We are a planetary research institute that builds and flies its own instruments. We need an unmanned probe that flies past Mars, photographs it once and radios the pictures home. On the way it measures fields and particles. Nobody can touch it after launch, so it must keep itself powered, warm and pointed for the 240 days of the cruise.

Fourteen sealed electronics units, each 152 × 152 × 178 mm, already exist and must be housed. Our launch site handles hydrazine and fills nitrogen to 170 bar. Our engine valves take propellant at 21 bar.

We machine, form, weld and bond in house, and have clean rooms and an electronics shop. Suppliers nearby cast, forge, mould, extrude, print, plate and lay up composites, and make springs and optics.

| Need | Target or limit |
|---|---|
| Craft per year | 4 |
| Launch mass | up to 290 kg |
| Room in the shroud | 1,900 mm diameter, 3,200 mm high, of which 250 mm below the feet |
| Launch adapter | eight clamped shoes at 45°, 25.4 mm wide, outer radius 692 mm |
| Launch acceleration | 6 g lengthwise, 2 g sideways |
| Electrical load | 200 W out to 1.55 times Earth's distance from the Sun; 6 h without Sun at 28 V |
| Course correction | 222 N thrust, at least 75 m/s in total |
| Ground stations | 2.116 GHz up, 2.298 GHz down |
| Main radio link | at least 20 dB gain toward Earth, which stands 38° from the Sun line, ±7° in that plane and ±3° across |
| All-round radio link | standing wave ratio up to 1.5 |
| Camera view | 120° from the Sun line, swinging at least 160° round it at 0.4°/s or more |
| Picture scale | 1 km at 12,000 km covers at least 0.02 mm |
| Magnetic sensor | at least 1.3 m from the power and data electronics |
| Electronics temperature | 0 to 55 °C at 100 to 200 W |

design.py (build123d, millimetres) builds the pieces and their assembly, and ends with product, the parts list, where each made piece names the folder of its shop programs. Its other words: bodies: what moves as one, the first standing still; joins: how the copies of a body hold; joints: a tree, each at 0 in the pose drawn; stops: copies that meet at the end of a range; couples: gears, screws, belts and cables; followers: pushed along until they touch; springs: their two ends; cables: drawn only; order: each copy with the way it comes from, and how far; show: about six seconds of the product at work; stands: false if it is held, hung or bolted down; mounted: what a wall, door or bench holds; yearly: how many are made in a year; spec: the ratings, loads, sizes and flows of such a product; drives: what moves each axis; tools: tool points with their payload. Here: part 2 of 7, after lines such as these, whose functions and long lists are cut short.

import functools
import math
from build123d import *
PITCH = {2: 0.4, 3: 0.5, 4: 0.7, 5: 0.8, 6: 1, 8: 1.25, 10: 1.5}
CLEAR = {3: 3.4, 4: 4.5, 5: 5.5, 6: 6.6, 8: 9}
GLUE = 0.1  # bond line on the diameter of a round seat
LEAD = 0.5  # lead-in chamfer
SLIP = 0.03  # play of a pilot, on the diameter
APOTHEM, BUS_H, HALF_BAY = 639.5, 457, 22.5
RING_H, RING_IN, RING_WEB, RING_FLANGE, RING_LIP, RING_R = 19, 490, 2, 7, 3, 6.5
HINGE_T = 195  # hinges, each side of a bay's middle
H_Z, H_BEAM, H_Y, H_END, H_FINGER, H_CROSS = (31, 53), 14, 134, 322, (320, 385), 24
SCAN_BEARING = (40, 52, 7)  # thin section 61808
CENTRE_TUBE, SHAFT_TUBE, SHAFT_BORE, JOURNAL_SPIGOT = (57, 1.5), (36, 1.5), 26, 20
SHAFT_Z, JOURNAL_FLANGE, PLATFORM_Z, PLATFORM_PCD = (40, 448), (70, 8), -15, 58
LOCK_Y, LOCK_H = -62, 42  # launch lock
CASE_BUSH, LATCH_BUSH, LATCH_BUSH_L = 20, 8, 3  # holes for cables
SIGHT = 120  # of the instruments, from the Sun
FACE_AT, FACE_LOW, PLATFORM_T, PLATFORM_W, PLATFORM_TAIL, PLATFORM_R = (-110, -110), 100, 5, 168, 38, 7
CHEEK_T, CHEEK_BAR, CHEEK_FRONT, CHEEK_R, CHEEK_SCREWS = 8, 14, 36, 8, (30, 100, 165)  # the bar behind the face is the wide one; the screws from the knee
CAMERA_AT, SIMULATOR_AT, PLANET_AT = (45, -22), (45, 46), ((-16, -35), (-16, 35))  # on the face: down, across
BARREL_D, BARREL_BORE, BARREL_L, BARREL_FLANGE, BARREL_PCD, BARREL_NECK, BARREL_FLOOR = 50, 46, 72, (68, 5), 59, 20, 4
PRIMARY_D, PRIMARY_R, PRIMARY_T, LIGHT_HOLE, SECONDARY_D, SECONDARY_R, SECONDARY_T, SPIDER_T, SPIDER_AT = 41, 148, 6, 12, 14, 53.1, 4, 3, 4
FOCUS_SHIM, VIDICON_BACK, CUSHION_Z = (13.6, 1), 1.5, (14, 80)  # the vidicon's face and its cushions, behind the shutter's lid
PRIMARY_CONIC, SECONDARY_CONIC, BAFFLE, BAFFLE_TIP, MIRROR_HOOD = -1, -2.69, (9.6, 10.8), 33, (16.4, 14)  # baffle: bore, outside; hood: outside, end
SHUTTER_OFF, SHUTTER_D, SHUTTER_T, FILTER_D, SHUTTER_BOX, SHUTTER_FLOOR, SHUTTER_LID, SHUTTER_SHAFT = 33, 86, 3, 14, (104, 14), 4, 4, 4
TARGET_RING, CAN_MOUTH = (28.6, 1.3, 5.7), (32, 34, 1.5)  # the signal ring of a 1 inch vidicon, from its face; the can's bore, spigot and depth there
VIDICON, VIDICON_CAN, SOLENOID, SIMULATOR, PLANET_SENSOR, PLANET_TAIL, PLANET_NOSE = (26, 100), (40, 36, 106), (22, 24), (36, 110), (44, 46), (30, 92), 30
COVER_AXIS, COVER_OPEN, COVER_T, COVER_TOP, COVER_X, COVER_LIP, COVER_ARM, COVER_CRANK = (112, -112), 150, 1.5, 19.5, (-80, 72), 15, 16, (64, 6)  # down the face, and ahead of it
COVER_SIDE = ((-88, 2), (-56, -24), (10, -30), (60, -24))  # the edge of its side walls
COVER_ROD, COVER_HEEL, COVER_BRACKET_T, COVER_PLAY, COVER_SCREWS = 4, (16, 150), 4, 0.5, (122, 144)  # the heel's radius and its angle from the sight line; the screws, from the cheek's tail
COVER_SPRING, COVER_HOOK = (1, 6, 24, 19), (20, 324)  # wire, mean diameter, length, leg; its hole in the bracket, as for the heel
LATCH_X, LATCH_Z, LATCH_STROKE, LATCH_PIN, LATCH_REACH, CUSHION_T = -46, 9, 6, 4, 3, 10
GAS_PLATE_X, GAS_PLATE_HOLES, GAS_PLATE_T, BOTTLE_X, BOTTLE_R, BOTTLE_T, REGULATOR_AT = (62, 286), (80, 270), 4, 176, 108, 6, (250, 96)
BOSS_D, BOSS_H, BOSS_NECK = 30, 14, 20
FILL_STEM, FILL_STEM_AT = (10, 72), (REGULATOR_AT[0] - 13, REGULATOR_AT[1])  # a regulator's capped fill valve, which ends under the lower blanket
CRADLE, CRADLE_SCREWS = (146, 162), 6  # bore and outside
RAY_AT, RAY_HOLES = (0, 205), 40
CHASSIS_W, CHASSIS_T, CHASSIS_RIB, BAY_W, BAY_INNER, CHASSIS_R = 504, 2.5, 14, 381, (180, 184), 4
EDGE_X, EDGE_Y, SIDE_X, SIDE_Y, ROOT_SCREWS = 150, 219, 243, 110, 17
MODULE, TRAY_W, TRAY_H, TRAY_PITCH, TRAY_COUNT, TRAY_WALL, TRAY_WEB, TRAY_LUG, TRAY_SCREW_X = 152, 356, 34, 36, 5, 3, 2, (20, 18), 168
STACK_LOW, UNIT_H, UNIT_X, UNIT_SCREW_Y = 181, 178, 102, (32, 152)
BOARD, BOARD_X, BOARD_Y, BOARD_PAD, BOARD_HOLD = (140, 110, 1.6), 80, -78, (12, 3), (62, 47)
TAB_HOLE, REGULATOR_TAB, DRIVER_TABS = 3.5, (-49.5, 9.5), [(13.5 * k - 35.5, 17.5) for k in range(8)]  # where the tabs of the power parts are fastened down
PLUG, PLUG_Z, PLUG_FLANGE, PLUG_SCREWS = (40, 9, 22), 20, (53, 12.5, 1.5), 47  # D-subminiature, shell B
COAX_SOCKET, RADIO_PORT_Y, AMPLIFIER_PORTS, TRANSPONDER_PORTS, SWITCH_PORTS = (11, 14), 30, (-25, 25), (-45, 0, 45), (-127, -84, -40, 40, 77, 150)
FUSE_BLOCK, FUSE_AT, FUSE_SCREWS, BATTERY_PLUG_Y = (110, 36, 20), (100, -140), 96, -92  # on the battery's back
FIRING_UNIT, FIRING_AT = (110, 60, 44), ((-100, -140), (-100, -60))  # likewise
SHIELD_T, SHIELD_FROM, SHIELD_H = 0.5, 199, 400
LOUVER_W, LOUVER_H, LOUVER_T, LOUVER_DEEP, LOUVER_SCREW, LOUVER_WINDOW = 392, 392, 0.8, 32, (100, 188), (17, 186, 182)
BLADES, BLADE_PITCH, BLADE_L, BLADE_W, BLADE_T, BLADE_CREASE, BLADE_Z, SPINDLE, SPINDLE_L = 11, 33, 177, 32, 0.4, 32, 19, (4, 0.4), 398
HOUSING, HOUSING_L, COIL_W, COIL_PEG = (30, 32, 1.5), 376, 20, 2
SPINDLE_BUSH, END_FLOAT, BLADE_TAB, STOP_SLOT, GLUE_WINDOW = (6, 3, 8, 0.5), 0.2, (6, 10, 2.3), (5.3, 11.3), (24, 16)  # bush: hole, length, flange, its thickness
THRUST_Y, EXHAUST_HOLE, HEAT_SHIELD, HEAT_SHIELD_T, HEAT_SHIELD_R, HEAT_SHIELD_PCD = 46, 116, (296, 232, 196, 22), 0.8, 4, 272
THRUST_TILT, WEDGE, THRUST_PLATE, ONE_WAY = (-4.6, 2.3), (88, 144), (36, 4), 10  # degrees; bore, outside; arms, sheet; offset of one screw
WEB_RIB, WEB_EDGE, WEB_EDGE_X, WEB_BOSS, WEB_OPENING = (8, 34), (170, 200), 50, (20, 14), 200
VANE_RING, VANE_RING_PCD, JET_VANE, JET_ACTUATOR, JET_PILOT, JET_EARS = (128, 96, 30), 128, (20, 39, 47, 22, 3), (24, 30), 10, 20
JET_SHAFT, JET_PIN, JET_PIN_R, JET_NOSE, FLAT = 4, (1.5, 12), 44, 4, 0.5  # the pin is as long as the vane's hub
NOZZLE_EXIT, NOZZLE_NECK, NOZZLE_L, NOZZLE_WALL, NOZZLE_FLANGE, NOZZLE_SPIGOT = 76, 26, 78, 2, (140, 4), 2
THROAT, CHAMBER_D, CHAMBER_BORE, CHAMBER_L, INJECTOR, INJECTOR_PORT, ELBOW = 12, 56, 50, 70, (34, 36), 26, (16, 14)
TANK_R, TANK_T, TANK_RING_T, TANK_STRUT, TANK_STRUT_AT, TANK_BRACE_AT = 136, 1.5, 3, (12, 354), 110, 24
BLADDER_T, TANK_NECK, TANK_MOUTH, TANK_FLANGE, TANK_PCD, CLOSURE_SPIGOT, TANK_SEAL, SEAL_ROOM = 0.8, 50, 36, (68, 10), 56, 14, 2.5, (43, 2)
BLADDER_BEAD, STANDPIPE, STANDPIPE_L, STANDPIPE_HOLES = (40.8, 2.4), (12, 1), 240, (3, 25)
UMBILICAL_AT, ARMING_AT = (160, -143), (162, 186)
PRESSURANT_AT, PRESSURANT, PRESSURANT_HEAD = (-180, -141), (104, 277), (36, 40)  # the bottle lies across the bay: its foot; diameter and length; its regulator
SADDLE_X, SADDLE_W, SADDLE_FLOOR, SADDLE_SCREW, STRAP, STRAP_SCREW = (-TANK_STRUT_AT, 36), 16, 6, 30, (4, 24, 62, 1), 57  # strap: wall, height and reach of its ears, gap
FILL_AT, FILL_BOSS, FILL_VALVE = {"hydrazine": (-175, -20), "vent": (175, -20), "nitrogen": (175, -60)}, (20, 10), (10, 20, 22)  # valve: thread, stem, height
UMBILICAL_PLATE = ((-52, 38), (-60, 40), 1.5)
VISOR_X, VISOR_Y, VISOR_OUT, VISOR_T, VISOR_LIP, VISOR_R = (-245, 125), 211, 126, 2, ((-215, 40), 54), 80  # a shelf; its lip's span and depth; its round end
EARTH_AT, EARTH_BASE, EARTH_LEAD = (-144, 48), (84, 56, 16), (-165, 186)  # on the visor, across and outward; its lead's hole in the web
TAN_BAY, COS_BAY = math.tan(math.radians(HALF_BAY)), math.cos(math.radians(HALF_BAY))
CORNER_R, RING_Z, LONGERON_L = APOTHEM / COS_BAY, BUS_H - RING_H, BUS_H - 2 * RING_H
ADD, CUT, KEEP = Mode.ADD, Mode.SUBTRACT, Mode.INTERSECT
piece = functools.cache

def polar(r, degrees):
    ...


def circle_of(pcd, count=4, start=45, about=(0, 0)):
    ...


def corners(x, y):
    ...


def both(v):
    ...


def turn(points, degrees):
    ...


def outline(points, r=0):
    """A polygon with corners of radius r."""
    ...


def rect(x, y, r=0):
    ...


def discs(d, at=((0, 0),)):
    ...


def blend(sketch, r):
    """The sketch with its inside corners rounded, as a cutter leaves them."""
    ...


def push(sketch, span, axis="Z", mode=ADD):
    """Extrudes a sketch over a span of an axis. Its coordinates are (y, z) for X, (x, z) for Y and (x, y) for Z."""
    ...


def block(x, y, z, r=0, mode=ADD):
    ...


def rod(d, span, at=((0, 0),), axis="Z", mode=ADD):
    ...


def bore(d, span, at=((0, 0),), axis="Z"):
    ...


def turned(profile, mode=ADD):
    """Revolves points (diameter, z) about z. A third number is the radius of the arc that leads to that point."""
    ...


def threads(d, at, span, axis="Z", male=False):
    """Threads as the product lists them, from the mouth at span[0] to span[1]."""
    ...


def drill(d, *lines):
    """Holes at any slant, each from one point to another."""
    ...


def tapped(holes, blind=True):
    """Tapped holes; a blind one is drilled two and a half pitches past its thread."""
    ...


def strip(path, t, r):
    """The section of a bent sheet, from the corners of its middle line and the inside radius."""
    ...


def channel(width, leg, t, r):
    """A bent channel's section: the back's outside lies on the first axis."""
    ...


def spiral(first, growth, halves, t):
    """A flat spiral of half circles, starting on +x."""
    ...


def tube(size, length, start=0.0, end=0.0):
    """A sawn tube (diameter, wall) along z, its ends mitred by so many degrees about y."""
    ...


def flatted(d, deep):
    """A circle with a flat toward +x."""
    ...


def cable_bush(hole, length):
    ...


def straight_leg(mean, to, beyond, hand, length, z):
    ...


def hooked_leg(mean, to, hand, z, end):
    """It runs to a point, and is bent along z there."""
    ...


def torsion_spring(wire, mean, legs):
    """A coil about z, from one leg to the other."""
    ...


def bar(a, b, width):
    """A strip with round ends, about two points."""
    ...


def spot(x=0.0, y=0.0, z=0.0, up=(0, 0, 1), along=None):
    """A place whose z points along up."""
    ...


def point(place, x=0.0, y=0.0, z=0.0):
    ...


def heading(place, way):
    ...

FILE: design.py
@piece
def make_platform_lock():
    height = H_Z[1] - H_Z[0]
    with BuildPart() as part:
        turned([(0, LOCK_H), (18, LOCK_H), (18, 0), (10, 0), (10, -height), (8, -height), (8, PLATFORM_Z + 3 - H_Z[1]), (0, PLATFORM_Z + 3 - H_Z[1])])
    return part.part


def bearing_ring(inside, outside, width):
    with BuildPart() as part:
        rod(outside, (0, width))
        bore(inside, (0, width))
    return part.part


@piece
def make_scan_bearing_inner():
    return bearing_ring(SCAN_BEARING[0], SCAN_BEARING[0] + 4.4, SCAN_BEARING[2])


@piece
def make_scan_bearing_outer():
    return bearing_ring(SCAN_BEARING[0] + 4.5, SCAN_BEARING[1], SCAN_BEARING[2])


# ---------------------------------------------------------------- scan platform and camera
# On the face, x runs down, y across and z along the line of sight.
FACE = spot(FACE_AT[0], 0, FACE_AT[1], (-polar(1, SIGHT)[1], 0, polar(1, SIGHT)[0]), (-polar(1, SIGHT)[0], 0, -polar(1, SIGHT)[1]))
BARREL_HOLES = circle_of(BARREL_PCD, 3, 60)
COVER_W = PLATFORM_W + 2 * (COVER_BRACKET_T + COVER_PLAY + COVER_T)
LATCH_NOSE, COVER_ROD_L = COVER_W / 2 - 8, COVER_W + 2
LATCH_HOLES = [(LATCH_X - 12, LATCH_NOSE - y) for y in (26, 8)]
COVER_HINGE = spot(COVER_AXIS[0], 0, COVER_AXIS[1], (0, 1, 0), (0, 0, 1))  # x along the sight line, y down the face; the cover opens anticlockwise


def to_face(x, z):
    """From the craft's x and z to the face's."""
    at = point(FACE.inverse(), x, 0, z)
    return Vector(at.X, at.Z)


def platform_line(depth):
    """Tail, knee and lower edge of the platform, so deep under its outside."""
    tail, ahead = (to_face(x, PLATFORM_Z - depth) for x in (PLATFORM_TAIL, 0))
    knee = tail + (ahead - tail) * ((-depth - tail.Y) / (ahead - tail).Y)
    return [(tail.X, tail.Y), (knee.X, knee.Y), (FACE_LOW, -depth)]


def cheek_seats():
    """Inside the deck and the face: x from the knee, z outward."""
    tail, knee, low = (Vector(x, 0, z) for x, z in platform_line(PLATFORM_T))
    return [spot(*knee, heading(FACE.inverse(), (0, 0, 1)), (tail - knee).normalized()), spot(*knee, (0, 0, 1), (low - knee).normalized())]


def on_brace(along, inside):
    """A point of the cheek's rear bar, from its tail and from its edge."""
    tail, _, low = (Vector(*p) for p in platform_line(PLATFORM_T))
    way = (low - tail).normalized()
    return tuple(tail + way * along + Vector(-way.Y, way.X) * inside)[:2]


def from_hinge(x, z):
    return z - COVER_AXIS[1], x - COVER_AXIS[0]


CHEEK_Y = (PLATFORM_W - CHEEK_T) / 2
CHEEK_HOLES = [(x, y) for x in CHEEK_SCREWS for y in both(CHEEK_Y)]
COVER_HOLES = [on_brace(along, CHEEK_BAR / 2) for along in COVER_SCREWS]


@piece
def make_platform():
    """In the face's coordinates."""
    with BuildPart() as part:
        push(strip(platform_line(PLATFORM_T / 2), PLATFORM_T, PLATFORM_R), both(PLATFORM_W / 2), "Y")
        drill(CLEAR[4], *[[point(seat, x, y, z) for z in (0, PLATFORM_T)] for seat in cheek_seats() for x, y in CHEEK_HOLES])
        through = (-PLATFORM_T, 0)
        bore(BARREL_BORE, through, [CAMERA_AT])
        bore(CLEAR[3], through, [(CAMERA_AT[0] + x, CAMERA_AT[1] + y) for x, y in BARREL_HOLES])
        bore(CLEAR[5], through, [SIMULATOR_AT])
        bore(PLANET_NOSE + 0.3, through, PLANET_AT)
        bore(3, through, LATCH_HOLES)
        bore(LATCH_BUSH, through, [(LATCH_X, 0)])
        for d, at in ((SHAFT_BORE, [(0, 0)]), (CLEAR[4], circle_of(PLATFORM_PCD)), (CLEAR[6], [(0, LOCK_Y)])):
            for x, y in at:
                drill(d, (point(FACE.inverse(), x, y, z) for z in (PLATFORM_Z, PLATFORM_Z - PLATFORM_T)))
    return part.part


@piece
def make_platform_cheek():
    """Closes the platform's V to a triangle, and sets the angle of sight. In the face's coordinates."""
    with BuildPart() as part:
        with BuildSketch() as frame:
            add(outline(platform_line(PLATFORM_T), CHEEK_R))
        with BuildSketch() as window:
            add(outline(platform_line(PLATFORM_T)))
            offset(amount=-CHEEK_BAR)
            add(rect(both(2 * FACE_LOW), (-PLATFORM_T - CHEEK_FRONT, 0)), mode=CUT)
            fillet(window.vertices(), CHEEK_R)
        push(frame.sketch, both(CHEEK_T / 2), "Y")
        push(window.sketch, both(CHEEK_T / 2), "Y", CUT)
        tapped([{"d": 4, "pitch": PITCH[4], "from": point(seat, x), "to": point(seat, x, 0, -9)} for seat in cheek_seats() for x in CHEEK_SCREWS])
        bore(4, both(CHEEK_T), COVER_HOLES, "Y")
    return part.part


@piece
def make_lead_bush():
    return cable_bush(LATCH_BUSH, LATCH_BUSH_L)


@piece
def make_telescope_barrel():
    """z runs back from the face, as on the pieces behind it. The seats of spider and primary are bored in one set-up."""
    neck, end, floor = BARREL_NECK - GLUE, BARREL_L + SHUTTER_FLOOR, BARREL_L - BARREL_FLOOR
    with BuildPart() as part:
        turned([(BARREL_BORE + 2 * LEAD, 0), (BARREL_FLANGE[0], 0), BARREL_FLANGE, (BARREL_D, BARREL_FLANGE[1]), (BARREL_D, BARREL_L), (neck, BARREL_L), (neck, end - LEAD), (neck - 2 * LEAD, end),
                (LIGHT_HOLE, end), (LIGHT_HOLE, floor), (PRIMARY_D, floor), (PRIMARY_D, floor - 4), (BARREL_BORE - 2, floor - 5.5), (BARREL_BORE - 2, SPIDER_AT), (BARREL_BORE, SPIDER_AT), (BARREL_BORE, LEAD)])
        bore(3, (0, BARREL_FLANGE[1]), BARREL_HOLES)
    return part.part


def mirror_body(hole, face, rim, high, radius, conic):
    """A mirror with a conic face toward +z, high at the edge of that face; a negative radius bulges."""
    sag = lambda r: r * r / (radius * (1 + math.sqrt(1 - (1 + conic) * (r / radius) ** 2)))
    curve = [(r := (hole + (face - hole) * k / 8) / 2, high + sag(r) - sag(face / 2)) for k in range(9)]
    slopes = [(1, r / (radius - (1 + conic) * sag(r))) for r in (hole / 2, face / 2)]
    with BuildPart() as part:
        with BuildSketch(Plane.XZ):
            with BuildLine():
                Spline(*curve, tangents=slopes)
                Polyline(curve[0], (hole / 2, 0), (rim / 2, 0), *[(rim / 2, high)] * (rim > face), curve[-1])
            make_face()
        revolve(axis=Axis.Z)
    return part.part


@piece
def make_primary_mirror():
    """Both mirrors are turned, then polished to their figure."""
    return mirror_body(LIGHT_HOLE + 0.4, PRIMARY_D - 1, PRIMARY_D - SLIP, PRIMARY_T, PRIMARY_R, PRIMARY_CONIC)


@piece
def make_secondary_mirror():
    return mirror_body(0, SECONDARY_D - SLIP, SECONDARY_D - SLIP, SECONDARY_T, -SECONDARY_R, SECONDARY_CONIC)


@piece
def make_focus_shim():
    return tube((FOCUS_SHIM[0], 0), FOCUS_SHIM[1])


@piece
def make_mirror_spider():
    """z as on the barrel. The cup on its hub centres the secondary, and with the baffle tube hides the sky from the vidicon."""
    low = SPIDER_AT - SPIDER_T
    with BuildPart() as part:
        with BuildSketch(mode=Mode.PRIVATE) as windows:
            Circle(PRIMARY_D / 2)
            Circle(MIRROR_HOOD[0] / 2, mode=CUT)
            with PolarLocations(PRIMARY_D / 2, 3):
                Rectangle(PRIMARY_D, 1.5, mode=CUT)
            fillet(windows.vertices(), 2.2)
        rod(BARREL_BORE - SLIP, (low, SPIDER_AT))
        push(windows.sketch, (low, SPIDER_AT), mode=CUT)
        rod(MIRROR_HOOD[0], (SPIDER_AT, MIRROR_HOOD[1]))
        bore(SECONDARY_D, (SPIDER_AT, MIRROR_HOOD[1]))
    return part.part


@piece
def make_baffle_tube():
    """z as on the barrel; it goes in from behind, through the primary."""
    (inside, outside), seat, end = BAFFLE, LIGHT_HOLE - SLIP, BARREL_L + SHUTTER_FLOOR
    step = BARREL_L - BARREL_FLOOR - PRIMARY_T
    with BuildPart() as part:
        turned([(inside, BAFFLE_TIP), (outside, BAFFLE_TIP), (outside, step - 1), (seat, step), (seat, end), (16, end), (16, end + 1.5), (inside, end + 1.5)])
    return part.part


SHUTTER_HOLES = circle_of(SHUTTER_BOX[0] - 8, 3, 0)
SOLENOID_HOLES, SIGNAL_Z = [(0, y) for y in both(15)], VIDICON_BACK + sum(TARGET_RING[1:]) / 2


@piece
def make_shutter_box():
    with BuildPart() as part:
        rod(SHUTTER_BOX[0], (0, SHUTTER_BOX[1]))
        bore(SHUTTER_D + 3, (SHUTTER_FLOOR, SHUTTER_BOX[1]))
        bore(BARREL_NECK, (0, SHUTTER_FLOOR), [(-SHUTTER_OFF, 0)])
        bore(3, (0, SHUTTER_BOX[1]), SHUTTER_HOLES)
    return part.part


@piece
def make_shutter_lid():
    with BuildPart() as part:
        rod(SHUTTER_BOX[0], (0, SHUTTER_LID))
        bore(CAN_MOUTH[1], (0, SHUTTER_LID), [(-SHUTTER_OFF, 0)])
        bore(SHUTTER_SHAFT + 2, (0, SHUTTER_LID))
        bore(CLEAR[3], (0, SHUTTER_LID), SHUTTER_HOLES)
        bore(3, (0, SHUTTER_LID), SOLENOID_HOLES)
    return part.part


@piece
def make_shutter_disc():
    with BuildPart() as part:
        rod(SHUTTER_D, (0, SHUTTER_T))
        bore(FILTER_D + GLUE, (0, SHUTTER_T), circle_of(2 * SHUTTER_OFF, 4, 0))
        push(flatted(SHUTTER_SHAFT + GLUE, FLAT), (0, SHUTTER_T), mode=CUT)
    return part.part


@piece
def make_filter():
    with BuildPart() as part:
        rod(FILTER_D, (0, SHUTTER_T))
    return part.part


@piece
def make_shutter_solenoid():
    with BuildPart() as part:
        rod(SOLENOID[0], (0, SOLENOID[1]))
        block(both(4), both(19), (0, 2), 3)
        bore(CLEAR[3], (0, 2), SOLENOID_HOLES)
        bore(SHUTTER_SHAFT + 0.08, (0, 14))
    return part.part


@piece
def make_shutter_rotor():
    with BuildPart() as part:
        rod(SHUTTER_SHAFT, (-SHUTTER_LID - 3, 13.9))
        push(flatted(SHUTTER_SHAFT, FLAT), (-SHUTTER_LID - 3 - SHUTTER_T, -SHUTTER_LID - 3))
    return part.part


@piece
def make_vidicon_can():
    """The signal ring stands clear in it over the whole range of focus, and the ring's lead is potted in the small hole."""
    (outside, inside, length), (mouth, hole, deep) = VIDICON_CAN, CAN_MOUTH
    with BuildPart() as part:
        turned([(mouth, -SHUTTER_LID), (hole - GLUE - 2 * LEAD, -SHUTTER_LID), (hole - GLUE, LEAD - SHUTTER_LID), (hole - GLUE, 0), (outside, 0), (outside, length), (inside, length), (inside, deep), (mouth, deep)])
        bore(2, (0, outside), [(0, SIGNAL_Z)], "Y")
    return part.part


@piece
def make_vidicon_cushion():
    with BuildPart() as part:
        rod(VIDICON_CAN[1], (0, CUSHION_T))
        bore(VIDICON[0], (0, CUSHION_T))
    return part.part


@piece
def make_vidicon():
    with BuildPart() as part:
        turned([(0, 0), (VIDICON[0], 0), VIDICON, (18, VIDICON[1]), (18, VIDICON[1] + 10), (0, VIDICON[1] + 10)])
        rod(TARGET_RING[0], TARGET_RING[1:])
    return part.part


@piece
def make_instrument_simulator():
    with BuildPart() as part:
        turned([(0, 0), (SIMULATOR[0], 0), (SIMULATOR[0], SIMULATOR[1] - 2), (SIMULATOR[0] - 4, SIMULATOR[1]), (0, SIMULATOR[1])])
        tapped(threads(5, [(0, 0)], (0, 12)))
    return part.part


@piece
def make_planet_sensor():
    with BuildPart() as part:
        turned([(0, -5), (22, -5), (24, -11), (PLANET_NOSE, -11), (PLANET_NOSE, 0), (PLANET_SENSOR[0], 0), PLANET_SENSOR, (PLANET_TAIL[0], PLANET_SENSOR[1] + 6), PLANET_TAIL, (0, PLANET_TAIL[1])])
    return part.part


@piece
def make_sensor_nut():
    with BuildPart() as part:
        push(outline(circle_of(41.5, 6, 0)), (0, 5))
        bore(PLANET_NOSE, (0, 5))
    return part.part

@piece
def make_science_cover():
    """A shallow pan on two cranked arms, which reach past the cheeks to the hinge. In the face's coordinates."""
    (far, near), level, heel = COVER_X, COVER_TOP - COVER_T / 2, point(COVER_HINGE, *polar(*COVER_HEEL))
    flat, edge, heel = (far + 3, near - 3), COVER_TOP - 3 * COVER_T, (heel.X, heel.Z)
    with BuildPart() as part:
        push(strip([(far - COVER_LIP, level - COVER_LIP), (far, level), (near, level), (near + COVER_LIP, level - COVER_LIP)], COVER_T, COVER_T), both(COVER_W / 2 - 3 * COVER_T), "Y")
        push(Pos(0, COVER_TOP) * Rot(0, 0, 180) * channel(COVER_W, COVER_ARM, COVER_T, COVER_T), flat, "X")
        with BuildSketch() as side:
            add(outline([*[(x, edge) for x in flat[::-1]], *COVER_SIDE], 3))
            add(bar(COVER_AXIS, COVER_CRANK, COVER_ARM))
            add(bar(COVER_AXIS, heel, 3 * COVER_ROD))
        for s in (1, -1):
            push(side.sketch, (s * COVER_W / 2, s * (COVER_W / 2 - COVER_T)), "Y")
        bore(COVER_ROD + 0.3, both(COVER_W), [COVER_AXIS], "Y")
        bore(COVER_ROD + GLUE, both(COVER_W), [heel], "Y")
        bore(LATCH_PIN + 0.3, (0, COVER_W), [(LATCH_X, LATCH_Z)], "Y")
    return part.part


@piece
def make_cover_bracket():
    """About the hinge. The rod between the cover's heels stops on its straight edge."""
    stop = turn([(r, COVER_ROD / 2) for r in (0, 80)], COVER_HEEL[1] + COVER_OPEN)
    foot = [from_hinge(*on_brace(COVER_SCREWS[1] + 9, inside)) for inside in (CHEEK_BAR - 1, 0)]
    with BuildPart() as part:
        with BuildSketch() as side:
            add(outline([*stop, *foot, polar(COVER_ARM / 2 - 1, 70)], 1))
            Circle(COVER_ARM / 2)
        push(side.sketch, (0, COVER_BRACKET_T))
        bore(COVER_ROD + GLUE, (0, COVER_BRACKET_T))
        bore(CLEAR[4], (0, COVER_BRACKET_T), [from_hinge(*hole) for hole in COVER_HOLES])
        bore(COVER_SPRING[0] + 0.2, (0, COVER_BRACKET_T), [polar(*COVER_HOOK)])
    return part.part


@piece
def make_cover_rod():
    return tube((COVER_ROD, 0), COVER_ROD_L)


def cover_spring_legs():
    """One is hooked into the bracket, and the other bears on the rod between the heels. It opens the cover in free flight."""
    (wire, mean, length, leg), end = COVER_SPRING, PLATFORM_W / 2 - 2
    return hooked_leg(mean, polar(*COVER_HOOK), 1, end, PLATFORM_W / 2 + COVER_BRACKET_T - 0.5), straight_leg(mean, polar(*COVER_HEEL), (COVER_ROD + wire) / 2, -1, leg, end + wire - length)


@piece
def make_cover_spring():
    return torsion_spring(*COVER_SPRING[:2], cover_spring_legs())


@piece
def make_latch_solenoid():
    with BuildPart() as part:
        block((LATCH_X - 7, LATCH_X + 7), (LATCH_NOSE - 34, LATCH_NOSE), (0, 16), 1)
        block((LATCH_X - 17, LATCH_X), (LATCH_NOSE - 31, LATCH_NOSE - 3), (0, 2))
        bore(CLEAR[3], (0, 2), LATCH_HOLES)
        bore(LATCH_PIN + 0.1, (LATCH_NOSE - 18 - LATCH_STROKE, LATCH_NOSE), [(LATCH_X, LATCH_Z)], "Y")
    return part.part


@piece
def make_latch_plunger():
    with BuildPart() as part:
        rod(LATCH_PIN, (LATCH_NOSE - 18, COVER_W / 2 + LATCH_REACH), [(LATCH_X, LATCH_Z)], "Y")
    return part.part


# ---------------------------------------------------------------- attitude gas and tanks
CRADLE_HOLES = circle_of(sum(CRADLE) / 2, CRADLE_SCREWS, 30)


@piece
def make_gas_plate():
    with BuildPart() as part:
        block(GAS_PLATE_X, both(H_Y + H_BEAM / 2), (0, GAS_PLATE_T), 6)
        bore(CLEAR[4], (0, GAS_PLATE_T), [(x, y) for x in GAS_PLATE_HOLES for y in both(H_Y)])
        bore(CLEAR[8], (0, GAS_PLATE_T), [(BOTTLE_X, 0)])
        bore(CLEAR[5], (0, GAS_PLATE_T), [REGULATOR_AT])
        bore(FILL_STEM[0] + 1, (0, GAS_PLATE_T), [FILL_STEM_AT])
        bore(CLEAR[4], (0, GAS_PLATE_T), [(BOTTLE_X + x, y) for x, y in CRADLE_HOLES])
        bore(36, (0, GAS_PLATE_T), circle_of(96, about=(BOTTLE_X, 0)))
    return part.part


def boss_seat(r, t, neck):
    """From a dome's centre to the shoulder of its boss."""
    return math.sqrt((r + t) ** 2 - neck**2 / 4)


def half_sphere(r, t, neck):
    """A spun dome with its centre at the origin and its pole toward -z."""
    with BuildPart() as part:
        turned([(2 * (r + t), 0), (neck, -boss_seat(r, t, neck), r + t), (neck, -boss_seat(r, 0, neck)), (2 * r, 0, -r)])
    return part.part


BOTTLE_SEAT, TANK_SEAT = boss_seat(BOTTLE_R, BOTTLE_T, BOSS_NECK), boss_seat(TANK_R, TANK_T, TANK_NECK)


@piece
def make_bottle_half():
    return half_sphere(BOTTLE_R, BOTTLE_T, BOSS_NECK)


@piece
def make_bottle_cradle():
    """The bottle is bedded in its spherical seat and drawn down by the screw in its boss, so side loads go straight into the ring."""
    (inside, outside), r = CRADLE, BOTTLE_R + BOTTLE_T + GLUE / 2
    seat = lambda d: BOSS_H + BOTTLE_SEAT - math.sqrt(r * r - d * d / 4)
    with BuildPart() as part:
        turned([(inside, 0), (outside, 0), (outside, seat(outside - 2)), (outside - 2, seat(outside - 2)), (inside, seat(inside), r)])
        tapped(threads(4, CRADLE_HOLES, (0, 9.5)))
    return part.part


@piece
def make_tank_half():
    return half_sphere(TANK_R, TANK_T, TANK_NECK)


def boss(port):
    neck = BOSS_NECK - GLUE
    with BuildPart() as part:
        turned([(0, -6), (neck - 2 * LEAD, -6), (neck, LEAD - 6), (neck, 0), (BOSS_D, 0), (BOSS_D, BOSS_H), (0, BOSS_H)])
        tapped(threads(10 if port else 8, [(0, 0)], (BOSS_H, BOSS_H - 12.5)))
        if port:
            bore(4, (-6, 0))
    return part.part


@piece
def make_port_boss():
    return boss(True)


@piece
def make_mounting_boss():
    return boss(False)


@piece
def make_line_fitting():
    with BuildPart() as part:
        rod(10, (-10, 0))
        push(outline(circle_of(16, 6, 0)), (0, 12))
        bore(4, (-10, 12))
    return part.part


REGULATOR_THREADS = threads(5, [(0, 0)], (0, 10))


@piece
def make_gas_regulator():
    with BuildPart() as part:
        turned([(0, 0), (40, 0), (40, 34), (30, 38), (30, 58), (0, 58)])
        rod(FILL_STEM[0], (-FILL_STEM[1], 0), [(FILL_STEM_AT[0] - REGULATOR_AT[0], 0)])
        tapped(REGULATOR_THREADS)
    return part.part


RAY_THREADS = threads(4, [(x, H_Y - RAY_AT[1]) for x in both(RAY_HOLES)], (0, 10))


@piece
def make_cosmic_ray_telescope():
    with BuildPart() as part:
        block(both(55), (-80, 50), (0, 100), 5)
        turned([(0, 0), (50, 0), (56, 2 - H_Z[1]), (48, 2 - H_Z[1]), (30, -10), (0, -10)])
        tapped(RAY_THREADS)
    return part.part


# ---------------------------------------------------------------- bays
TRAY_Y = [k * TRAY_PITCH - STACK_LOW for k in range(TRAY_COUNT)]
TRAY_SCREWS = [(x, y + TRAY_H / 2) for y in TRAY_Y for x in both(TRAY_SCREW_X)]
EDGE_SCREWS, SIDE_SCREWS = corners(EDGE_X, EDGE_Y), corners(SIDE_X, SIDE_Y)
HINGE_SCREWS = [(t + d, EDGE_Y) for t in both(HINGE_T) for d in both(ROOT_SCREWS)]
UNIT_SCREWS, UNIT_LOW = [(x, y) for x in both(UNIT_X) for y in UNIT_SCREW_Y], STACK_LOW - UNIT_H


@piece
def make_chassis():
    x, y = BAY_INNER
    with BuildPart() as part:
        block(both(CHASSIS_W / 2), both(BUS_H / 2), (0, CHASSIS_T), 3)
        block(both(BAY_W / 2), both(y + 10), (-CHASSIS_RIB, 0), 3)
        for across, up in ((both(x), (-y, -1)), ((UNIT_X - MODULE / 2 - 2, x), (1, y)), ((-x, MODULE / 2 + 2 - UNIT_X), (1, y)), (both(UNIT_X - MODULE / 2 - 5), (1, y))):
            block(across, up, (-CHASSIS_RIB, 0), CHASSIS_R, CUT)
        bore(CLEAR[4], (0, CHASSIS_T), EDGE_SCREWS + SIDE_SCREWS + HINGE_SCREWS + TRAY_SCREWS + UNIT_SCREWS)
        bore(3, (-CHASSIS_RIB, CHASSIS_T), corners(*LOUVER_SCREW))
    return part.part


@piece
def make_module_tray():
    """y = 0 on the face that is screwed to the chassis."""
    x, lug_x, lug_y = TRAY_W / 2 - TRAY_WALL, TRAY_W / 2 - TRAY_LUG[0], -TRAY_LUG[1]
    with BuildPart() as part:
        block(both(TRAY_W / 2), (-MODULE, 0), (0, TRAY_H), 3)
        room = [(x, TRAY_WALL - MODULE), (x, lug_y), (lug_x, lug_y), (lug_x, -TRAY_WALL)]
        push(outline(room + [(-u, v) for u, v in room[::-1]], RING_R), (TRAY_WEB, TRAY_H), mode=CUT)
        rod(BOARD_PAD[0], (TRAY_WEB, TRAY_WEB + BOARD_PAD[1]), [(u + du, BOARD_Y + dv) for u in both(BOARD_X) for du, dv in corners(*BOARD_HOLD)])
        block(both(PLUG[0] / 2), (-MODULE, TRAY_WALL - MODULE), (PLUG_Z - PLUG[1] / 2, TRAY_H), mode=CUT)
        bore(3, (-MODULE, TRAY_WALL - MODULE), [(u, PLUG_Z) for u in both(PLUG_SCREWS / 2)], "Y")
        tapped(threads(4, [(u, TRAY_H / 2) for u in both(TRAY_SCREW_X)], (0, -10), "Y"))
    return part.part


def bare_board(tabs):
    with BuildPart() as part:
        block(both(BOARD[0] / 2), both(BOARD[1] / 2), (0, BOARD[2]))
        bore(TAB_HOLE, (0, BOARD[2]), tabs)
    return part.part


@piece
def make_driver_board():
    return bare_board([REGULATOR_TAB, *DRIVER_TABS])


@piece
def make_counter_board():
    return bare_board([REGULATOR_TAB])


@piece
def make_module_connector():
    """Socket and mated plug; y = 0 on the tray's wall. The two screws hold the socket and guide its slide lock, which hooks the posts of the plug."""
    length, wide, t = PLUG_FLANGE
    with BuildPart() as part:
        block(both(length / 2 + 2), (-t, 0), both(wide / 2))
        for s in (1, -1):
            block((s * (length / 2 + 1), s * (length / 2 + 2)), (-t - 8, -t), both(wide / 2 - 2))
            block(both(PLUG[0] / 2 - 2), (-t - 7, -t), (s * PLUG[1] / 2, s * (PLUG[1] / 2 + 1)))
        bore(3.1, (-t, 0), [(x, 0) for x in both(PLUG_SCREWS / 2)], "Y")
        push(rect(both(PLUG[0] / 2 - 0.2), both(PLUG[1] / 2), 2), (-PLUG[2], 9), "Y")
    return part.part


UNIT_THREADS = threads(4, [(0, y - UNIT_LOW) for y in UNIT_SCREW_Y], (0, -10))
BATTERY_SCREWS = [p for p in TRAY_SCREWS if p[1] - TRAY_H / 2 in TRAY_Y[::2]]
FUSE_HOLES = [(x, 0) for x in both(FUSE_SCREWS / 2)]
BATTERY_THREADS = threads(4, BATTERY_SCREWS, (0, -10)) + threads(4, [(u + x, v) for u, v in (FUSE_AT, *FIRING_AT) for x, _ in FUSE_HOLES], (-MODULE, 10 - MODULE))
SWITCH_THREADS = threads(4, [(x, 0) for x in both(TRAY_SCREW_X)], (0, -10))
SWITCH_Y = TRAY_Y[-1] + TRAY_H / 2


@piece
def make_bay_unit(ports=()):
    """A maker's sealed unit in the standard module size, with its plug; ports: the places of its coaxial sockets."""
    with BuildPart() as part:
        block(both(MODULE / 2), (0, UNIT_H), (-MODULE, 0), 6)
        for y in (UNIT_H / 3, 2 * UNIT_H / 3):
            block(both(MODULE), (y - 1, y + 1), (-MODULE, 2 - MODULE), mode=CUT)
        block(both(PLUG[0] / 2), (UNIT_H / 2 - PLUG[1] / 2, UNIT_H / 2 + PLUG[1] / 2), (-MODULE - PLUG[2], -MODULE), 2)
        tapped(UNIT_THREADS)
        if ports:
            rod(COAX_SOCKET[0], (-MODULE - COAX_SOCKET[1], -MODULE), [(x, RADIO_PORT_Y) for x in ports])
    return part.part


@piece
def make_antenna_switch():
    """In the size of a tray. It joins either amplifier, and the receiver, to either antenna."""
    with BuildPart() as part:
        block(both(TRAY_W / 2), both(TRAY_H / 2), (-MODULE, 0), 3)
        block(both(PLUG[0] / 2), both(PLUG[1] / 2), (-MODULE - PLUG[2], -MODULE), 2)
        rod(COAX_SOCKET[0], (-MODULE - COAX_SOCKET[1], -MODULE), [(x, 0) for x in SWITCH_PORTS])
        tapped(SWITCH_THREADS)
    return part.part


@piece
def make_flanged_box(size):
    length, wide, high = size
    with BuildPart() as part:
        block(both(length / 2), both(wide / 2), (0, 3), 4)
        block(both(FUSE_SCREWS / 2 - 8), both(wide / 2), (3, high), 2)
        bore(CLEAR[4], (0, 3), FUSE_HOLES)
    return part.part


@piece
def make_battery():
    with BuildPart() as part:
        block(both(TRAY_W / 2), (-STACK_LOW, -UNIT_LOW), (-MODULE, 0), 6)
        block(both(PLUG[0] / 2), (BATTERY_PLUG_Y - 6, BATTERY_PLUG_Y + 6), (-MODULE - PLUG[2], -MODULE), 2)
        tapped(BATTERY_THREADS)
    return part.part


@piece
def make_corner_shield():
    """In the corner's frame, with the origin at the tip of the frame's corner."""
    middle = APOTHEM + CHASSIS_T + SHIELD_T / 2
    local = lambda x, t, s: [(u - CORNER_R, v) for u, v in turn([(x, -s * t)], s * HALF_BAY)][0]
    with BuildPart() as part:
        push(strip([local(middle, SHIELD_FROM, -1), (middle / COS_BAY - CORNER_R, 0), local(middle, SHIELD_FROM, 1)], SHIELD_T, 2), both(SHIELD_H / 2))
        for s in (1, -1):
            for z in both(SIDE_Y):
                drill(CLEAR[4], [(*local(middle + d, SIDE_X, s), z) for d in both(1)])
    return part.part


def pan(width, height, deep, t, r):
    """A sheet with four flanges bent up and open corners."""
    gap = 2 * (t + r + 0.5)
    push(channel(width, deep, t, r), both(height / 2 - gap / 2), "Y")
    push(channel(height, deep, t, r), both(width / 2 - gap / 2), "X")


BLADE_Y = [(k - (BLADES - 1) / 2) * BLADE_PITCH for k in range(BLADES)]
BLADE_FACES = SPINDLE[0] / 2, SPINDLE[0] / 2 + BLADE_T  # from the spindle's axis
BLADE_END = LOUVER_W / 2 - LOUVER_T - SPINDLE_BUSH[3] - END_FLOAT


def stop_slot(side):
    """A quarter ring in the frame's flange. The blade's tab lies against one end when shut and against the other when open."""
    far, (low, high) = 2 * STOP_SLOT[1], BLADE_FACES[::side]
    with BuildSketch() as shape:
        Circle(STOP_SLOT[1])
        Circle(STOP_SLOT[0], mode=CUT)
        add(Rot(0, 0, -side * BLADE_CREASE / 2) * rect((low, side * far), (high, -side * far)), mode=KEEP)
    return shape.sketch


@piece
def make_louver_frame():
    near, far, high = LOUVER_WINDOW
    with BuildPart() as part:
        pan(LOUVER_W, LOUVER_H, LOUVER_DEEP, LOUVER_T, 1)
        for s in (1, -1):
            block((s * near, s * far), both(high), (0, LOUVER_T), 4, CUT)
            push(Sketch([Pos(y, BLADE_Z) * stop_slot(s) for y in BLADE_Y]), (s * far, s * LOUVER_W), "X", CUT)
        for y in BLADE_Y:  # the coils' hubs are reached through these
            block(both(GLUE_WINDOW[0] / 2), (y - GLUE_WINDOW[1] / 2, y + GLUE_WINDOW[1] / 2), (0, LOUVER_T), 2, CUT)
        bore(CLEAR[3], (0, LOUVER_T), corners(*LOUVER_SCREW))
        bore(SPINDLE_BUSH[0], both(LOUVER_W), [(y, BLADE_Z) for y in BLADE_Y], "X")
    return part.part


@piece
def make_bay_shield():
    with BuildPart() as part:
        pan(LOUVER_W, LOUVER_H, 8, LOUVER_T, 1)
        bore(9, (0, LOUVER_T), TRAY_SCREWS + UNIT_SCREWS)
        bore(CLEAR[3], (0, LOUVER_T), corners(*LOUVER_SCREW))
    return part.part


@piece
def make_coil_housing():
    """A stock channel along z; its back lies on y = 0."""
    width, height, wall = HOUSING
    with BuildPart() as part:
        block(both(width / 2), (0, height), both(HOUSING_L / 2))
        block(both(width / 2 - wall), (wall, height), both(HOUSING_L / 2), mode=CUT)
        bore(SPINDLE[0] + 1, both(width), [(height + LOUVER_T - BLADE_Z, z) for z in BLADE_Y], "X")
        bore(COIL_PEG + 0.1, (0, wall), [(0, z) for z in BLADE_Y], "Y")
    return part.part


@piece
def make_louver_spindle():
    return tube(SPINDLE, SPINDLE_L)


@piece
def make_spindle_bush():
    """Its flange lies inside the frame and takes the blade's end thrust."""
    hole, length, flange, t = SPINDLE_BUSH
    with BuildPart() as part:
        rod(flange, (0, t))
        rod(hole - 0.1, (t - length, 0))
        bore(SPINDLE[0] + 0.1, both(length))
    return part.part


@piece
def make_louver_blade():
    """Creased along the spindle, which runs along x, so deeply that it balances there. The tab on its end runs in the frame's stop slot."""
    r = SPINDLE[0] / 2
    top = (r + BLADE_T / 2) / math.cos(math.radians(BLADE_CREASE / 2))
    edge = top - BLADE_W / 2 * math.tan(math.radians(BLADE_CREASE / 2))
    with BuildPart() as part:
        push(strip([(-BLADE_W / 2, edge), (0, top), (BLADE_W / 2, edge)], BLADE_T, r), both(BLADE_L / 2), "X")
        push(Rot(0, 0, -BLADE_CREASE / 2) * rect(BLADE_TAB[:2], BLADE_FACES), (BLADE_L / 2, BLADE_L / 2 + BLADE_TAB[2]), "X")
    return part.part


@piece
def make_bimetal_coil():
    """Its hub is bonded to the spindle, and the peg on its outer end sits in the housing's back."""
    with BuildPart() as part:
        push(spiral(3, 1.4, 6, 0.4), both(COIL_W / 2))
        rod(6.2, both(COIL_W / 2))
        block((11, 11.8), (-2, 2), both(COIL_W / 2))
        rod(COIL_PEG, (11.8, HOUSING[1] + LOUVER_T - BLADE_Z), axis="X")
        bore(SPINDLE[0] + 0.04, both(COIL_W / 2))
    return part.part


# ---------------------------------------------------------------- course-correction motor; z is outward, on the thrust line
def about_thrust(points):
    return [(x, y + THRUST_Y) for x, y in points]


RING_HOLES, SHIELD_HOLES, STRUT_HOLES = circle_of(VANE_RING_PCD), circle_of(HEAT_SHIELD_PCD, 4, 0), corners(TANK_STRUT_AT, TANK_STRUT_AT)
UMBILICAL_HOLES, BOX_HOLES, EARTH_HOLES, JET_HOLES = circle_of(58, 2, 90), [(x, 0) for x in both(15)], [(x, 0) for x in both(34)], [(0, y) for y in both(JET_EARS)]
WEDGE_HOLES, THRUST_HOLES = ([*circle_of(2 * r, 4, 0)[:3], (ONE_WAY, -r)] for r in (VANE_RING_PCD / 2, TANK_STRUT_AT))  # so that they go on one way only
WEB_SCREWS, SADDLE_HOLES = corners(WEB_EDGE_X, EDGE_Y), [(x, PRESSURANT_AT[1] + y) for x in SADDLE_X for y in both(SADDLE_SCREW)]
PRESSURANT_Z, VISOR_SCREWS = -WEB_RIB[1] - SADDLE_FLOOR - PRESSURANT[0] / 2, [*WEB_SCREWS[:2], (-EDGE_X, EDGE_Y)]
ENGINE = Rot(*THRUST_TILT, 0).inverse()
EXIT_Z, WEDGE_Z = NOZZLE_SPIGOT - VANE_RING[2] / 2, -VANE_RING[2] / 2 - NOZZLE_FLANGE[1]  # along the engine
TANK_Z = -WEB_RIB[1] - TANK_STRUT[1] - TANK_RING_T / 2


@piece
def make_motor_web():
    """Its ribs carry the tank, the engine and the bottle to the rings of the frame"""
    (wide, deep), through = WEB_RIB, (-WEB_RIB[1], CHASSIS_T)
    with BuildPart() as part:
        block(both(CHASSIS_W / 2), both(BUS_H / 2), (0, CHASSIS_T), 3)
        with BuildSketch() as ribs:
            with GridLocations(2 * TANK_STRUT_AT, 0, 2, 1):
                Rectangle(wide, 2 * WEB_EDGE[1])
            with GridLocations(0, 2 * WEB_EDGE[1], 1, 2):
                RectangleRounded(2 * WEB_EDGE[0], wide, 3)
            with Locations(*about_thrust([(0, y) for y in both(TANK_STRUT_AT)])):
                Rectangle(2 * TANK_STRUT_AT, wide)
            add(rect([SADDLE_X[1] + x for x in both(wide / 2)], (-WEB_EDGE[1], THRUST_Y - TANK_STRUT_AT)))
            add(discs(WEB_BOSS[0], about_thrust(STRUT_HOLES)))
            add(discs(WEB_BOSS[1], about_thrust(THRUST_HOLES) + SADDLE_HOLES))
        push(blend(ribs.sketch, RING_R), (-deep, 0))
        rod(FILL_BOSS[0], (-FILL_BOSS[1], 0), list(FILL_AT.values()))
        bore(FILL_VALVE[0], through, list(FILL_AT.values()))
        bore(WEB_OPENING, through, [(0, THRUST_Y)])
        bore(CLEAR[4], through, EDGE_SCREWS + SIDE_SCREWS + WEB_SCREWS + [(ARMING_AT[0] + x, ARMING_AT[1]) for x, _ in BOX_HOLES])
        bore(CLEAR[5], through, about_thrust(STRUT_HOLES) + SADDLE_HOLES)
        bore(CLEAR[3], through, about_thrust(SHIELD_HOLES) + [(UMBILICAL_AT[0] + x, UMBILICAL_AT[1] + y) for x, y in UMBILICAL_HOLES])
        bore(42, through, [UMBILICAL_AT])
        bore(16, through, [EARTH_LEAD, ARMING_AT])
        tapped(threads(4, about_thrust(THRUST_HOLES), (-deep, 9.5 - deep)))
    return part.part


@piece
def make_thrust_plate():
    """Its four titanium arms keep the engine's heat out of the web."""
    (arm, t), reach = THRUST_PLATE, TANK_STRUT_AT + 8
    with BuildPart() as part:
        with BuildSketch() as plan:
            Circle(WEDGE[1] / 2)
            with PolarLocations(0, 2, 0, 180):
                RectangleRounded(2 * reach, arm, 4)
        push(blend(plan.sketch, RING_R), (-t, 0))
        bore(WEDGE[0], (-t, 0))
        bore(CLEAR[4], (-t, 0), WEDGE_HOLES + THRUST_HOLES)
    return part.part


def wedge_blank():
    with BuildPart() as part:
        rod(WEDGE[1], (-WEB_RIB[1], -12))
        bore(WEDGE[0], (-WEB_RIB[1], -12))
    return part.part


@piece
def make_aiming_wedge():
    """Its seat for the engine is faced last, to the centre of mass of the craft as weighed."""
    along = lambda *span: [[point(ENGINE, x, y, z) for z in span] for x, y in RING_HOLES]
    with BuildPart() as part:
        add(wedge_blank())
        split(bisect_by=Plane(ENGINE * Pos(0, 0, WEDGE_Z)), keep=Keep.BOTTOM)
        drill(4, *along(WEDGE_Z, WEDGE_Z - 7.5))
        drill(4 - PITCH[4], *along(WEDGE_Z, -2 * WEB_RIB[1]))
        bore(4, (-WEB_RIB[1], 7.5 - WEB_RIB[1]), WEDGE_HOLES)
        bore(4 - PITCH[4], (-WEB_RIB[1], 0), WEDGE_HOLES)
    return part.part


@piece
def make_umbilical_plate():
    x, y, t = UMBILICAL_PLATE
    with BuildPart() as part:
        block(x, y, (0, t), 4)
        bore(42, (0, t))
        bore(CLEAR[3], (0, t), UMBILICAL_HOLES)
    return part.part


@piece
def make_visor():
    """Shades the motor's port from the Sun, and carries the Earth detector; z = 0 on the web."""
    (left, right), (span, deep), t = VISOR_X, VISOR_LIP, VISOR_T
    edge, shelf = VISOR_OUT - 2 * t - 1, [VISOR_Y + y for y in both(t / 2)]
    with BuildPart() as part:
        push(strip([(BUS_H / 2 - 1, t / 2), (VISOR_Y, t / 2), (VISOR_Y, 20)], t, t), VISOR_X, "X")
        with BuildSketch() as plan:
            add(outline([(left, 10), (right, 10), (right, edge), (span[0] - 4, edge), (left, edge + left - span[0])]))
            fillet(plan.vertices().group_by(Axis.X)[-1].sort_by(Axis.Y)[-1], VISOR_R)
        push(plan.sketch, shelf, "Y")
        push(strip([(VISOR_Y, VISOR_OUT - 20), (VISOR_Y, VISOR_OUT - t / 2), (VISOR_Y - deep, VISOR_OUT - t / 2)], t, t), span, "X")
        bore(CLEAR[4], (0, t), VISOR_SCREWS)
        bore(CLEAR[4], shelf, [(EARTH_AT[0] + x, EARTH_AT[1]) for x, _ in EARTH_HOLES], "Y")
        bore(LATCH_BUSH, shelf, [EARTH_AT], "Y")
    return part.part


HEAT_SHIELD_LINE = [(EXHAUST_HOLE / 2, 0), (HEAT_SHIELD[2] / 2, 0), (HEAT_SHIELD[1] / 2, HEAT_SHIELD[3]), (HEAT_SHIELD[0] / 2, HEAT_SHIELD[3])]


@piece
def make_heat_shield():
    """Its crown is at z = 0 and its rim toward +z."""
    with BuildPart() as part:
        revolve(Plane.XZ * strip(HEAT_SHIELD_LINE, HEAT_SHIELD_T, HEAT_SHIELD_R), Axis.Z)
        bore(CLEAR[3], (0, 2 * HEAT_SHIELD[3]), SHIELD_HOLES)
    return part.part


@piece
def make_jet_vane_ring():
    flats, inside, length = VANE_RING
    with BuildPart() as part:
        block(both(flats / 2), both(flats / 2), both(length / 2), 34)
        bore(inside, both(length / 2))
        bore(CLEAR[4], both(length / 2), RING_HOLES)
        for axis in "XY":
            bore(JET_PILOT, both(flats), axis=axis)
            for s in (1, -1):
                tapped(threads(3, [(u, 0) for u in both(JET_EARS)], (s * flats / 2, s * (flats / 2 - 6)), axis))
    return part.part


@piece
def make_jet_vane():
    """z runs outward along its pivot, from the thrust line. It runs red hot, so a solid pin holds it on its shaft."""
    tip, hub, end, chord, thick = JET_VANE
    with BuildPart() as part:
        push(outline([(-chord / 2, -0.4), (0, -thick / 2), (chord / 2, -0.4), (chord / 2, 0.4), (0, thick / 2), (-chord / 2, 0.4)]), (tip, hub))
        block(both(JET_PIN[1] / 2), both(4), (hub, end), 2)
        bore(JET_SHAFT, (hub + 1.8, end))
        bore(JET_PIN[0], both(chord), [(0, JET_PIN_R)], "X")
        bore(3.8, (hub + 1.2, end))
    return part.part


@piece
def make_jet_vane_actuator():
    """Its flange clocks it: at its null the shaft's cross hole lies along the jet. The 13 of bare shaft keep the vane's heat from its nose."""
    pilot = JET_PILOT - SLIP
    with BuildPart() as part:
        block(both(5), both(JET_EARS + 5), (0, 3), 4)
        turned([(0, -JET_NOSE), (pilot - 2 * LEAD, -JET_NOSE), (pilot, LEAD - JET_NOSE), (pilot, 0), (JET_ACTUATOR[0], 0), JET_ACTUATOR, (0, JET_ACTUATOR[1])])
        bore(JET_SHAFT + 0.1, (-JET_NOSE, 12))
        bore(CLEAR[3], (0, 3), JET_HOLES)
    return part.part


@piece
def make_jet_vane_shaft():
    with BuildPart() as part:
        rod(JET_SHAFT - 0.02, (JET_VANE[1] + 2 - VANE_RING[0] / 2, 11.9))
        bore(JET_PIN[0], both(JET_SHAFT), [(0, JET_PIN_R - VANE_RING[0] / 2)], "X")
    return part.part


@piece
def make_jet_vane_pin():
    d, length = JET_PIN
    with BuildPart() as part:
        turned([(0, -length), (0.8 * d, -length), (d, 0.4 * d - length), (d, 0), (0, 0)])
    return part.part


@piece
def make_nozzle():
    """z runs inward from the exit."""
    spigot, back, neck = VANE_RING[1] - 2 * SLIP, NOZZLE_SPIGOT + NOZZLE_FLANGE[1], NOZZLE_NECK + 2 * NOZZLE_WALL
    with BuildPart() as part:
        turned([(NOZZLE_EXIT, 0), (spigot - 2 * LEAD, 0), (spigot, LEAD), (spigot, NOZZLE_SPIGOT), (NOZZLE_FLANGE[0], NOZZLE_SPIGOT), (NOZZLE_FLANGE[0], back),
                (NOZZLE_EXIT + 2 * NOZZLE_WALL, back), (neck, NOZZLE_L), (NOZZLE_NECK, NOZZLE_L)])
        bore(CLEAR[4], (0, back), RING_HOLES)
    return part.part


@piece
def make_thrust_chamber():
    neck = NOZZLE_NECK + 2 * NOZZLE_WALL
    with BuildPart() as part:
        turned([(NOZZLE_NECK, 0), (neck, 0), (neck, 18), (CHAMBER_D, 32), (CHAMBER_D, CHAMBER_L), (CHAMBER_BORE, CHAMBER_L), (CHAMBER_BORE, 35), (THROAT, 18), (THROAT, 15)])
    return part.part

@piece
def make_catalyst_bed():
    return tube((CHAMBER_BORE - 0.2, 0), CHAMBER_L - 35 - 5)


INJECTOR_THREADS = threads(10, [(0, INJECTOR_PORT)], (INJECTOR[0] / 2, INJECTOR[0] / 2 - 11.5), "X")


@piece
def make_injector_valve():
    """The feed line enters at its side, opposite the port for the fill line."""
    half, low = INJECTOR[0] / 2, 2 * INJECTOR_PORT - INJECTOR[1]
    with BuildPart() as part:
        turned([(0, -5), (CHAMBER_BORE - GLUE, -5), (CHAMBER_BORE - GLUE, 0), (CHAMBER_D, 0), (CHAMBER_D, 5), (16, 8), (16, low), (0, low)])
        block(both(half), both(half), (low, INJECTOR[1]), 3)
        rod(10, (-half - 14, -half), [(0, INJECTOR_PORT)], "X")
        tapped(INJECTOR_THREADS)
        bore(4, (-5, INJECTOR_PORT + 3))
    return part.part


@piece
def make_elbow_fitting():
    reach, high = ELBOW
    with BuildPart() as part:
        rod(10, (-10, 0))
        push(outline(circle_of(16, 6, 0)), (0, 6))
        block(both(5.5), both(5.5), (6, high + 6), 2)
        rod(10, (0, reach), [(0, high)], "X")
        bore(4, (-10, high + 3))
        bore(3, (0, reach), [(0, high)], "X")
    return part.part


@piece
def make_tank_ring():
    with BuildPart() as part:
        with BuildSketch():
            Circle(TANK_R + 8)
            with PolarLocations(TANK_R + 12, 4, 45):
                RectangleRounded(34, 22, 6)
            Circle(TANK_R - 1, mode=CUT)
        extrude(amount=TANK_RING_T)
        bore(CLEAR[5], (0, TANK_RING_T), STRUT_HOLES)
    return part.part


@piece
def make_tank_flange():
    """The bladder goes in through its mouth, folded, when the tank has been welded."""
    neck, high = TANK_NECK - GLUE, TANK_FLANGE[1]
    with BuildPart() as part:
        turned([(TANK_MOUTH, -2), (neck - 2 * LEAD, -2), (neck, LEAD - 2), (neck, 0), (TANK_FLANGE[0], 0), TANK_FLANGE,
                (SEAL_ROOM[0], high), (SEAL_ROOM[0], high - SEAL_ROOM[1]), (TANK_MOUTH, high - SEAL_ROOM[1])])
        tapped(threads(4, circle_of(TANK_PCD), (high, high - 7.5)))
    return part.part


def closure(spigot, nose=()):
    """A tank's lid with its port; nose: the profile below the spigot."""
    t = BOSS_H - TANK_FLANGE[1]
    with BuildPart() as part:
        turned([*(nose or [(4, -CLOSURE_SPIGOT)]), (spigot - 2 * LEAD, -CLOSURE_SPIGOT), (spigot, LEAD - CLOSURE_SPIGOT), (spigot, 0), (TANK_FLANGE[0], 0), (TANK_FLANGE[0], t), (4, t)])
        tapped(threads(10, [(0, 0)], (t, t - 12.5)))
        bore(CLEAR[4], (0, t), circle_of(TANK_PCD))
    return part.part


@piece
def make_tank_closure():
    return closure(TANK_MOUTH - 0.05)


@piece
def make_tank_outlet():
    """Its spigot lies in the bladder's neck, its flange clamps the bead, and its nose carries the standpipe."""
    nose, end = STANDPIPE[0] - 2 * STANDPIPE[1] - GLUE, -CLOSURE_SPIGOT - 6
    return closure(TANK_MOUTH - 2 * BLADDER_T - 2 * GLUE, [(4, end), (nose - 2 * LEAD, end), (nose, end + LEAD), (nose, -CLOSURE_SPIGOT)])


@piece
def make_standpipe():
    """Drilled all along, so that the collapsing bladder can't cover the outlet."""
    d, pitch = STANDPIPE_HOLES
    with BuildPart() as part:
        add(tube(STANDPIPE, STANDPIPE_L))
        for k in range(STANDPIPE_L // pitch):
            bore(d, both(STANDPIPE[0]), [(0, 15 + k * pitch)], "XY"[k % 2])
    return part.part


@piece
def make_tank_seal():
    with BuildPart() as part:
        Torus((TANK_MOUTH + TANK_SEAL) / 2, TANK_SEAL / 2)
    return part.part


@piece
def make_tank_strut():
    with BuildPart() as part:
        block(both(TANK_STRUT[0] / 2), both(TANK_STRUT[0] / 2), (0, TANK_STRUT[1]))
        for axis, z in (("X", TANK_BRACE_AT), ("Y", TANK_STRUT[1] - TANK_BRACE_AT)):
            bore(4, both(TANK_STRUT[0]), [(0, z)], axis)
        for span in ((0, 12), (TANK_STRUT[1], TANK_STRUT[1] - 12)):
            tapped(threads(5, [(0, 0)], span))
    return part.part


TANK_END = TANK_SEAT + TANK_RING_T / 2 + TANK_FLANGE[1]  # from the tank's centre to the face of a flange


def bladder_body(inset, neck=0):
    """A sphere whose lower pole is flattened by the closure; the upper one ends at a neck of this diameter, or flat as well."""
    r, end = TANK_R - 1.5 - inset, TANK_END - CLOSURE_SPIGOT - inset
    rim = 2 * math.sqrt(r * r - end * end)
    return [(0, -end), (rim, -end), (neck, math.sqrt(r * r - neck * neck / 4), -r) if neck else (rim, end, -r)]


@piece
def make_propellant_bladder():
    """Its neck is toward +z, and ends in a bead that is squeezed by a sixth between flange and outlet."""
    neck, (bead, high) = TANK_MOUTH - GLUE, BLADDER_BEAD
    low, top = (TANK_END - SEAL_ROOM[1] / 2 + v for v in both(high / 2))
    with BuildPart() as part:
        turned([*bladder_body(0, neck), (neck, low), (bead, low), (bead, top), (0, top)])
        turned([*bladder_body(BLADDER_T, neck - 2 * BLADDER_T), (neck - 2 * BLADDER_T, top), (0, top)], CUT)
    return part.part


@piece
def make_hydrazine():
    body = [(d, z - GLUE, *arc) for d, z, *arc in bladder_body(BLADDER_T + GLUE)]
    with BuildPart() as part:
        turned([*body, (0, body[-1][1])])
        bore(STANDPIPE[0] + 2 * GLUE, (TANK_END - CLOSURE_SPIGOT - STANDPIPE_L - 1, TANK_END))
    return part.part


@piece
def make_pressurant_bottle():
    """z from its foot."""
    (d, length), (head, high) = PRESSURANT, PRESSURANT_HEAD
    shoulder = length - d / 2 + math.sqrt(d * d - head * head) / 2
    with BuildPart() as part:
        turned([(0, 0), (d, d / 2, -d / 2), (d, length - d / 2), (head, shoulder, -d / 2), (head, length + high), (0, length + high)])
    return part.part


STRAP_HOLES = [(0, y) for y in both(STRAP_SCREW)]


@piece
def make_bottle_saddle():
    """The bottle's axis is x, and its foot is toward -z."""
    r, (_, _, reach, gap) = PRESSURANT[0] / 2, STRAP
    low, foot = -r - SADDLE_FLOOR, SADDLE_SCREW + WEB_BOSS[1] / 2
    with BuildPart() as part:
        push(outline([(-foot, low), (foot, low), (reach, -24), (reach, -gap / 2), (-reach, -gap / 2), (-reach, -24)]), both(SADDLE_W / 2), "X")
        bore(2 * r, both(SADDLE_W), axis="X")
        tapped(threads(4, STRAP_HOLES, (-gap / 2, -gap / 2 - 11.5)) + threads(5, [(0, y) for y in both(SADDLE_SCREW)], (low, low + 10)))
    return part.part


@piece
def make_bottle_strap():
    """Its two screws draw it down on the bottle, across the gap to the saddle."""
    r, (wall, high, reach, gap) = PRESSURANT[0] / 2, STRAP
    with BuildPart() as part:
        with BuildSketch() as side:
            Circle(r + wall)
            add(rect(both(reach), (-reach, gap / 2 + high)))
            add(rect(both(reach), (-reach, gap / 2)), mode=CUT)
        push(blend(side.sketch, 2.2), both(SADDLE_W / 2), "X")
        bore(2 * r, both(SADDLE_W), axis="X")
        bore(CLEAR[4], (0, high + gap), STRAP_HOLES)
    return part.part


@piece
def make_fill_valve():
    """Capped; its stem passes the web and takes the line."""
    d, stem, high = FILL_VALVE
    with BuildPart() as part:
        push(outline(circle_of(19.6, 6, 0)), (0, 6))
        turned([(0, -stem), (d - 2, -stem), (d, 1 - stem), (d, 6), (14, 6), (14, high - 1), (12, high), (0, high)])
    return part.part
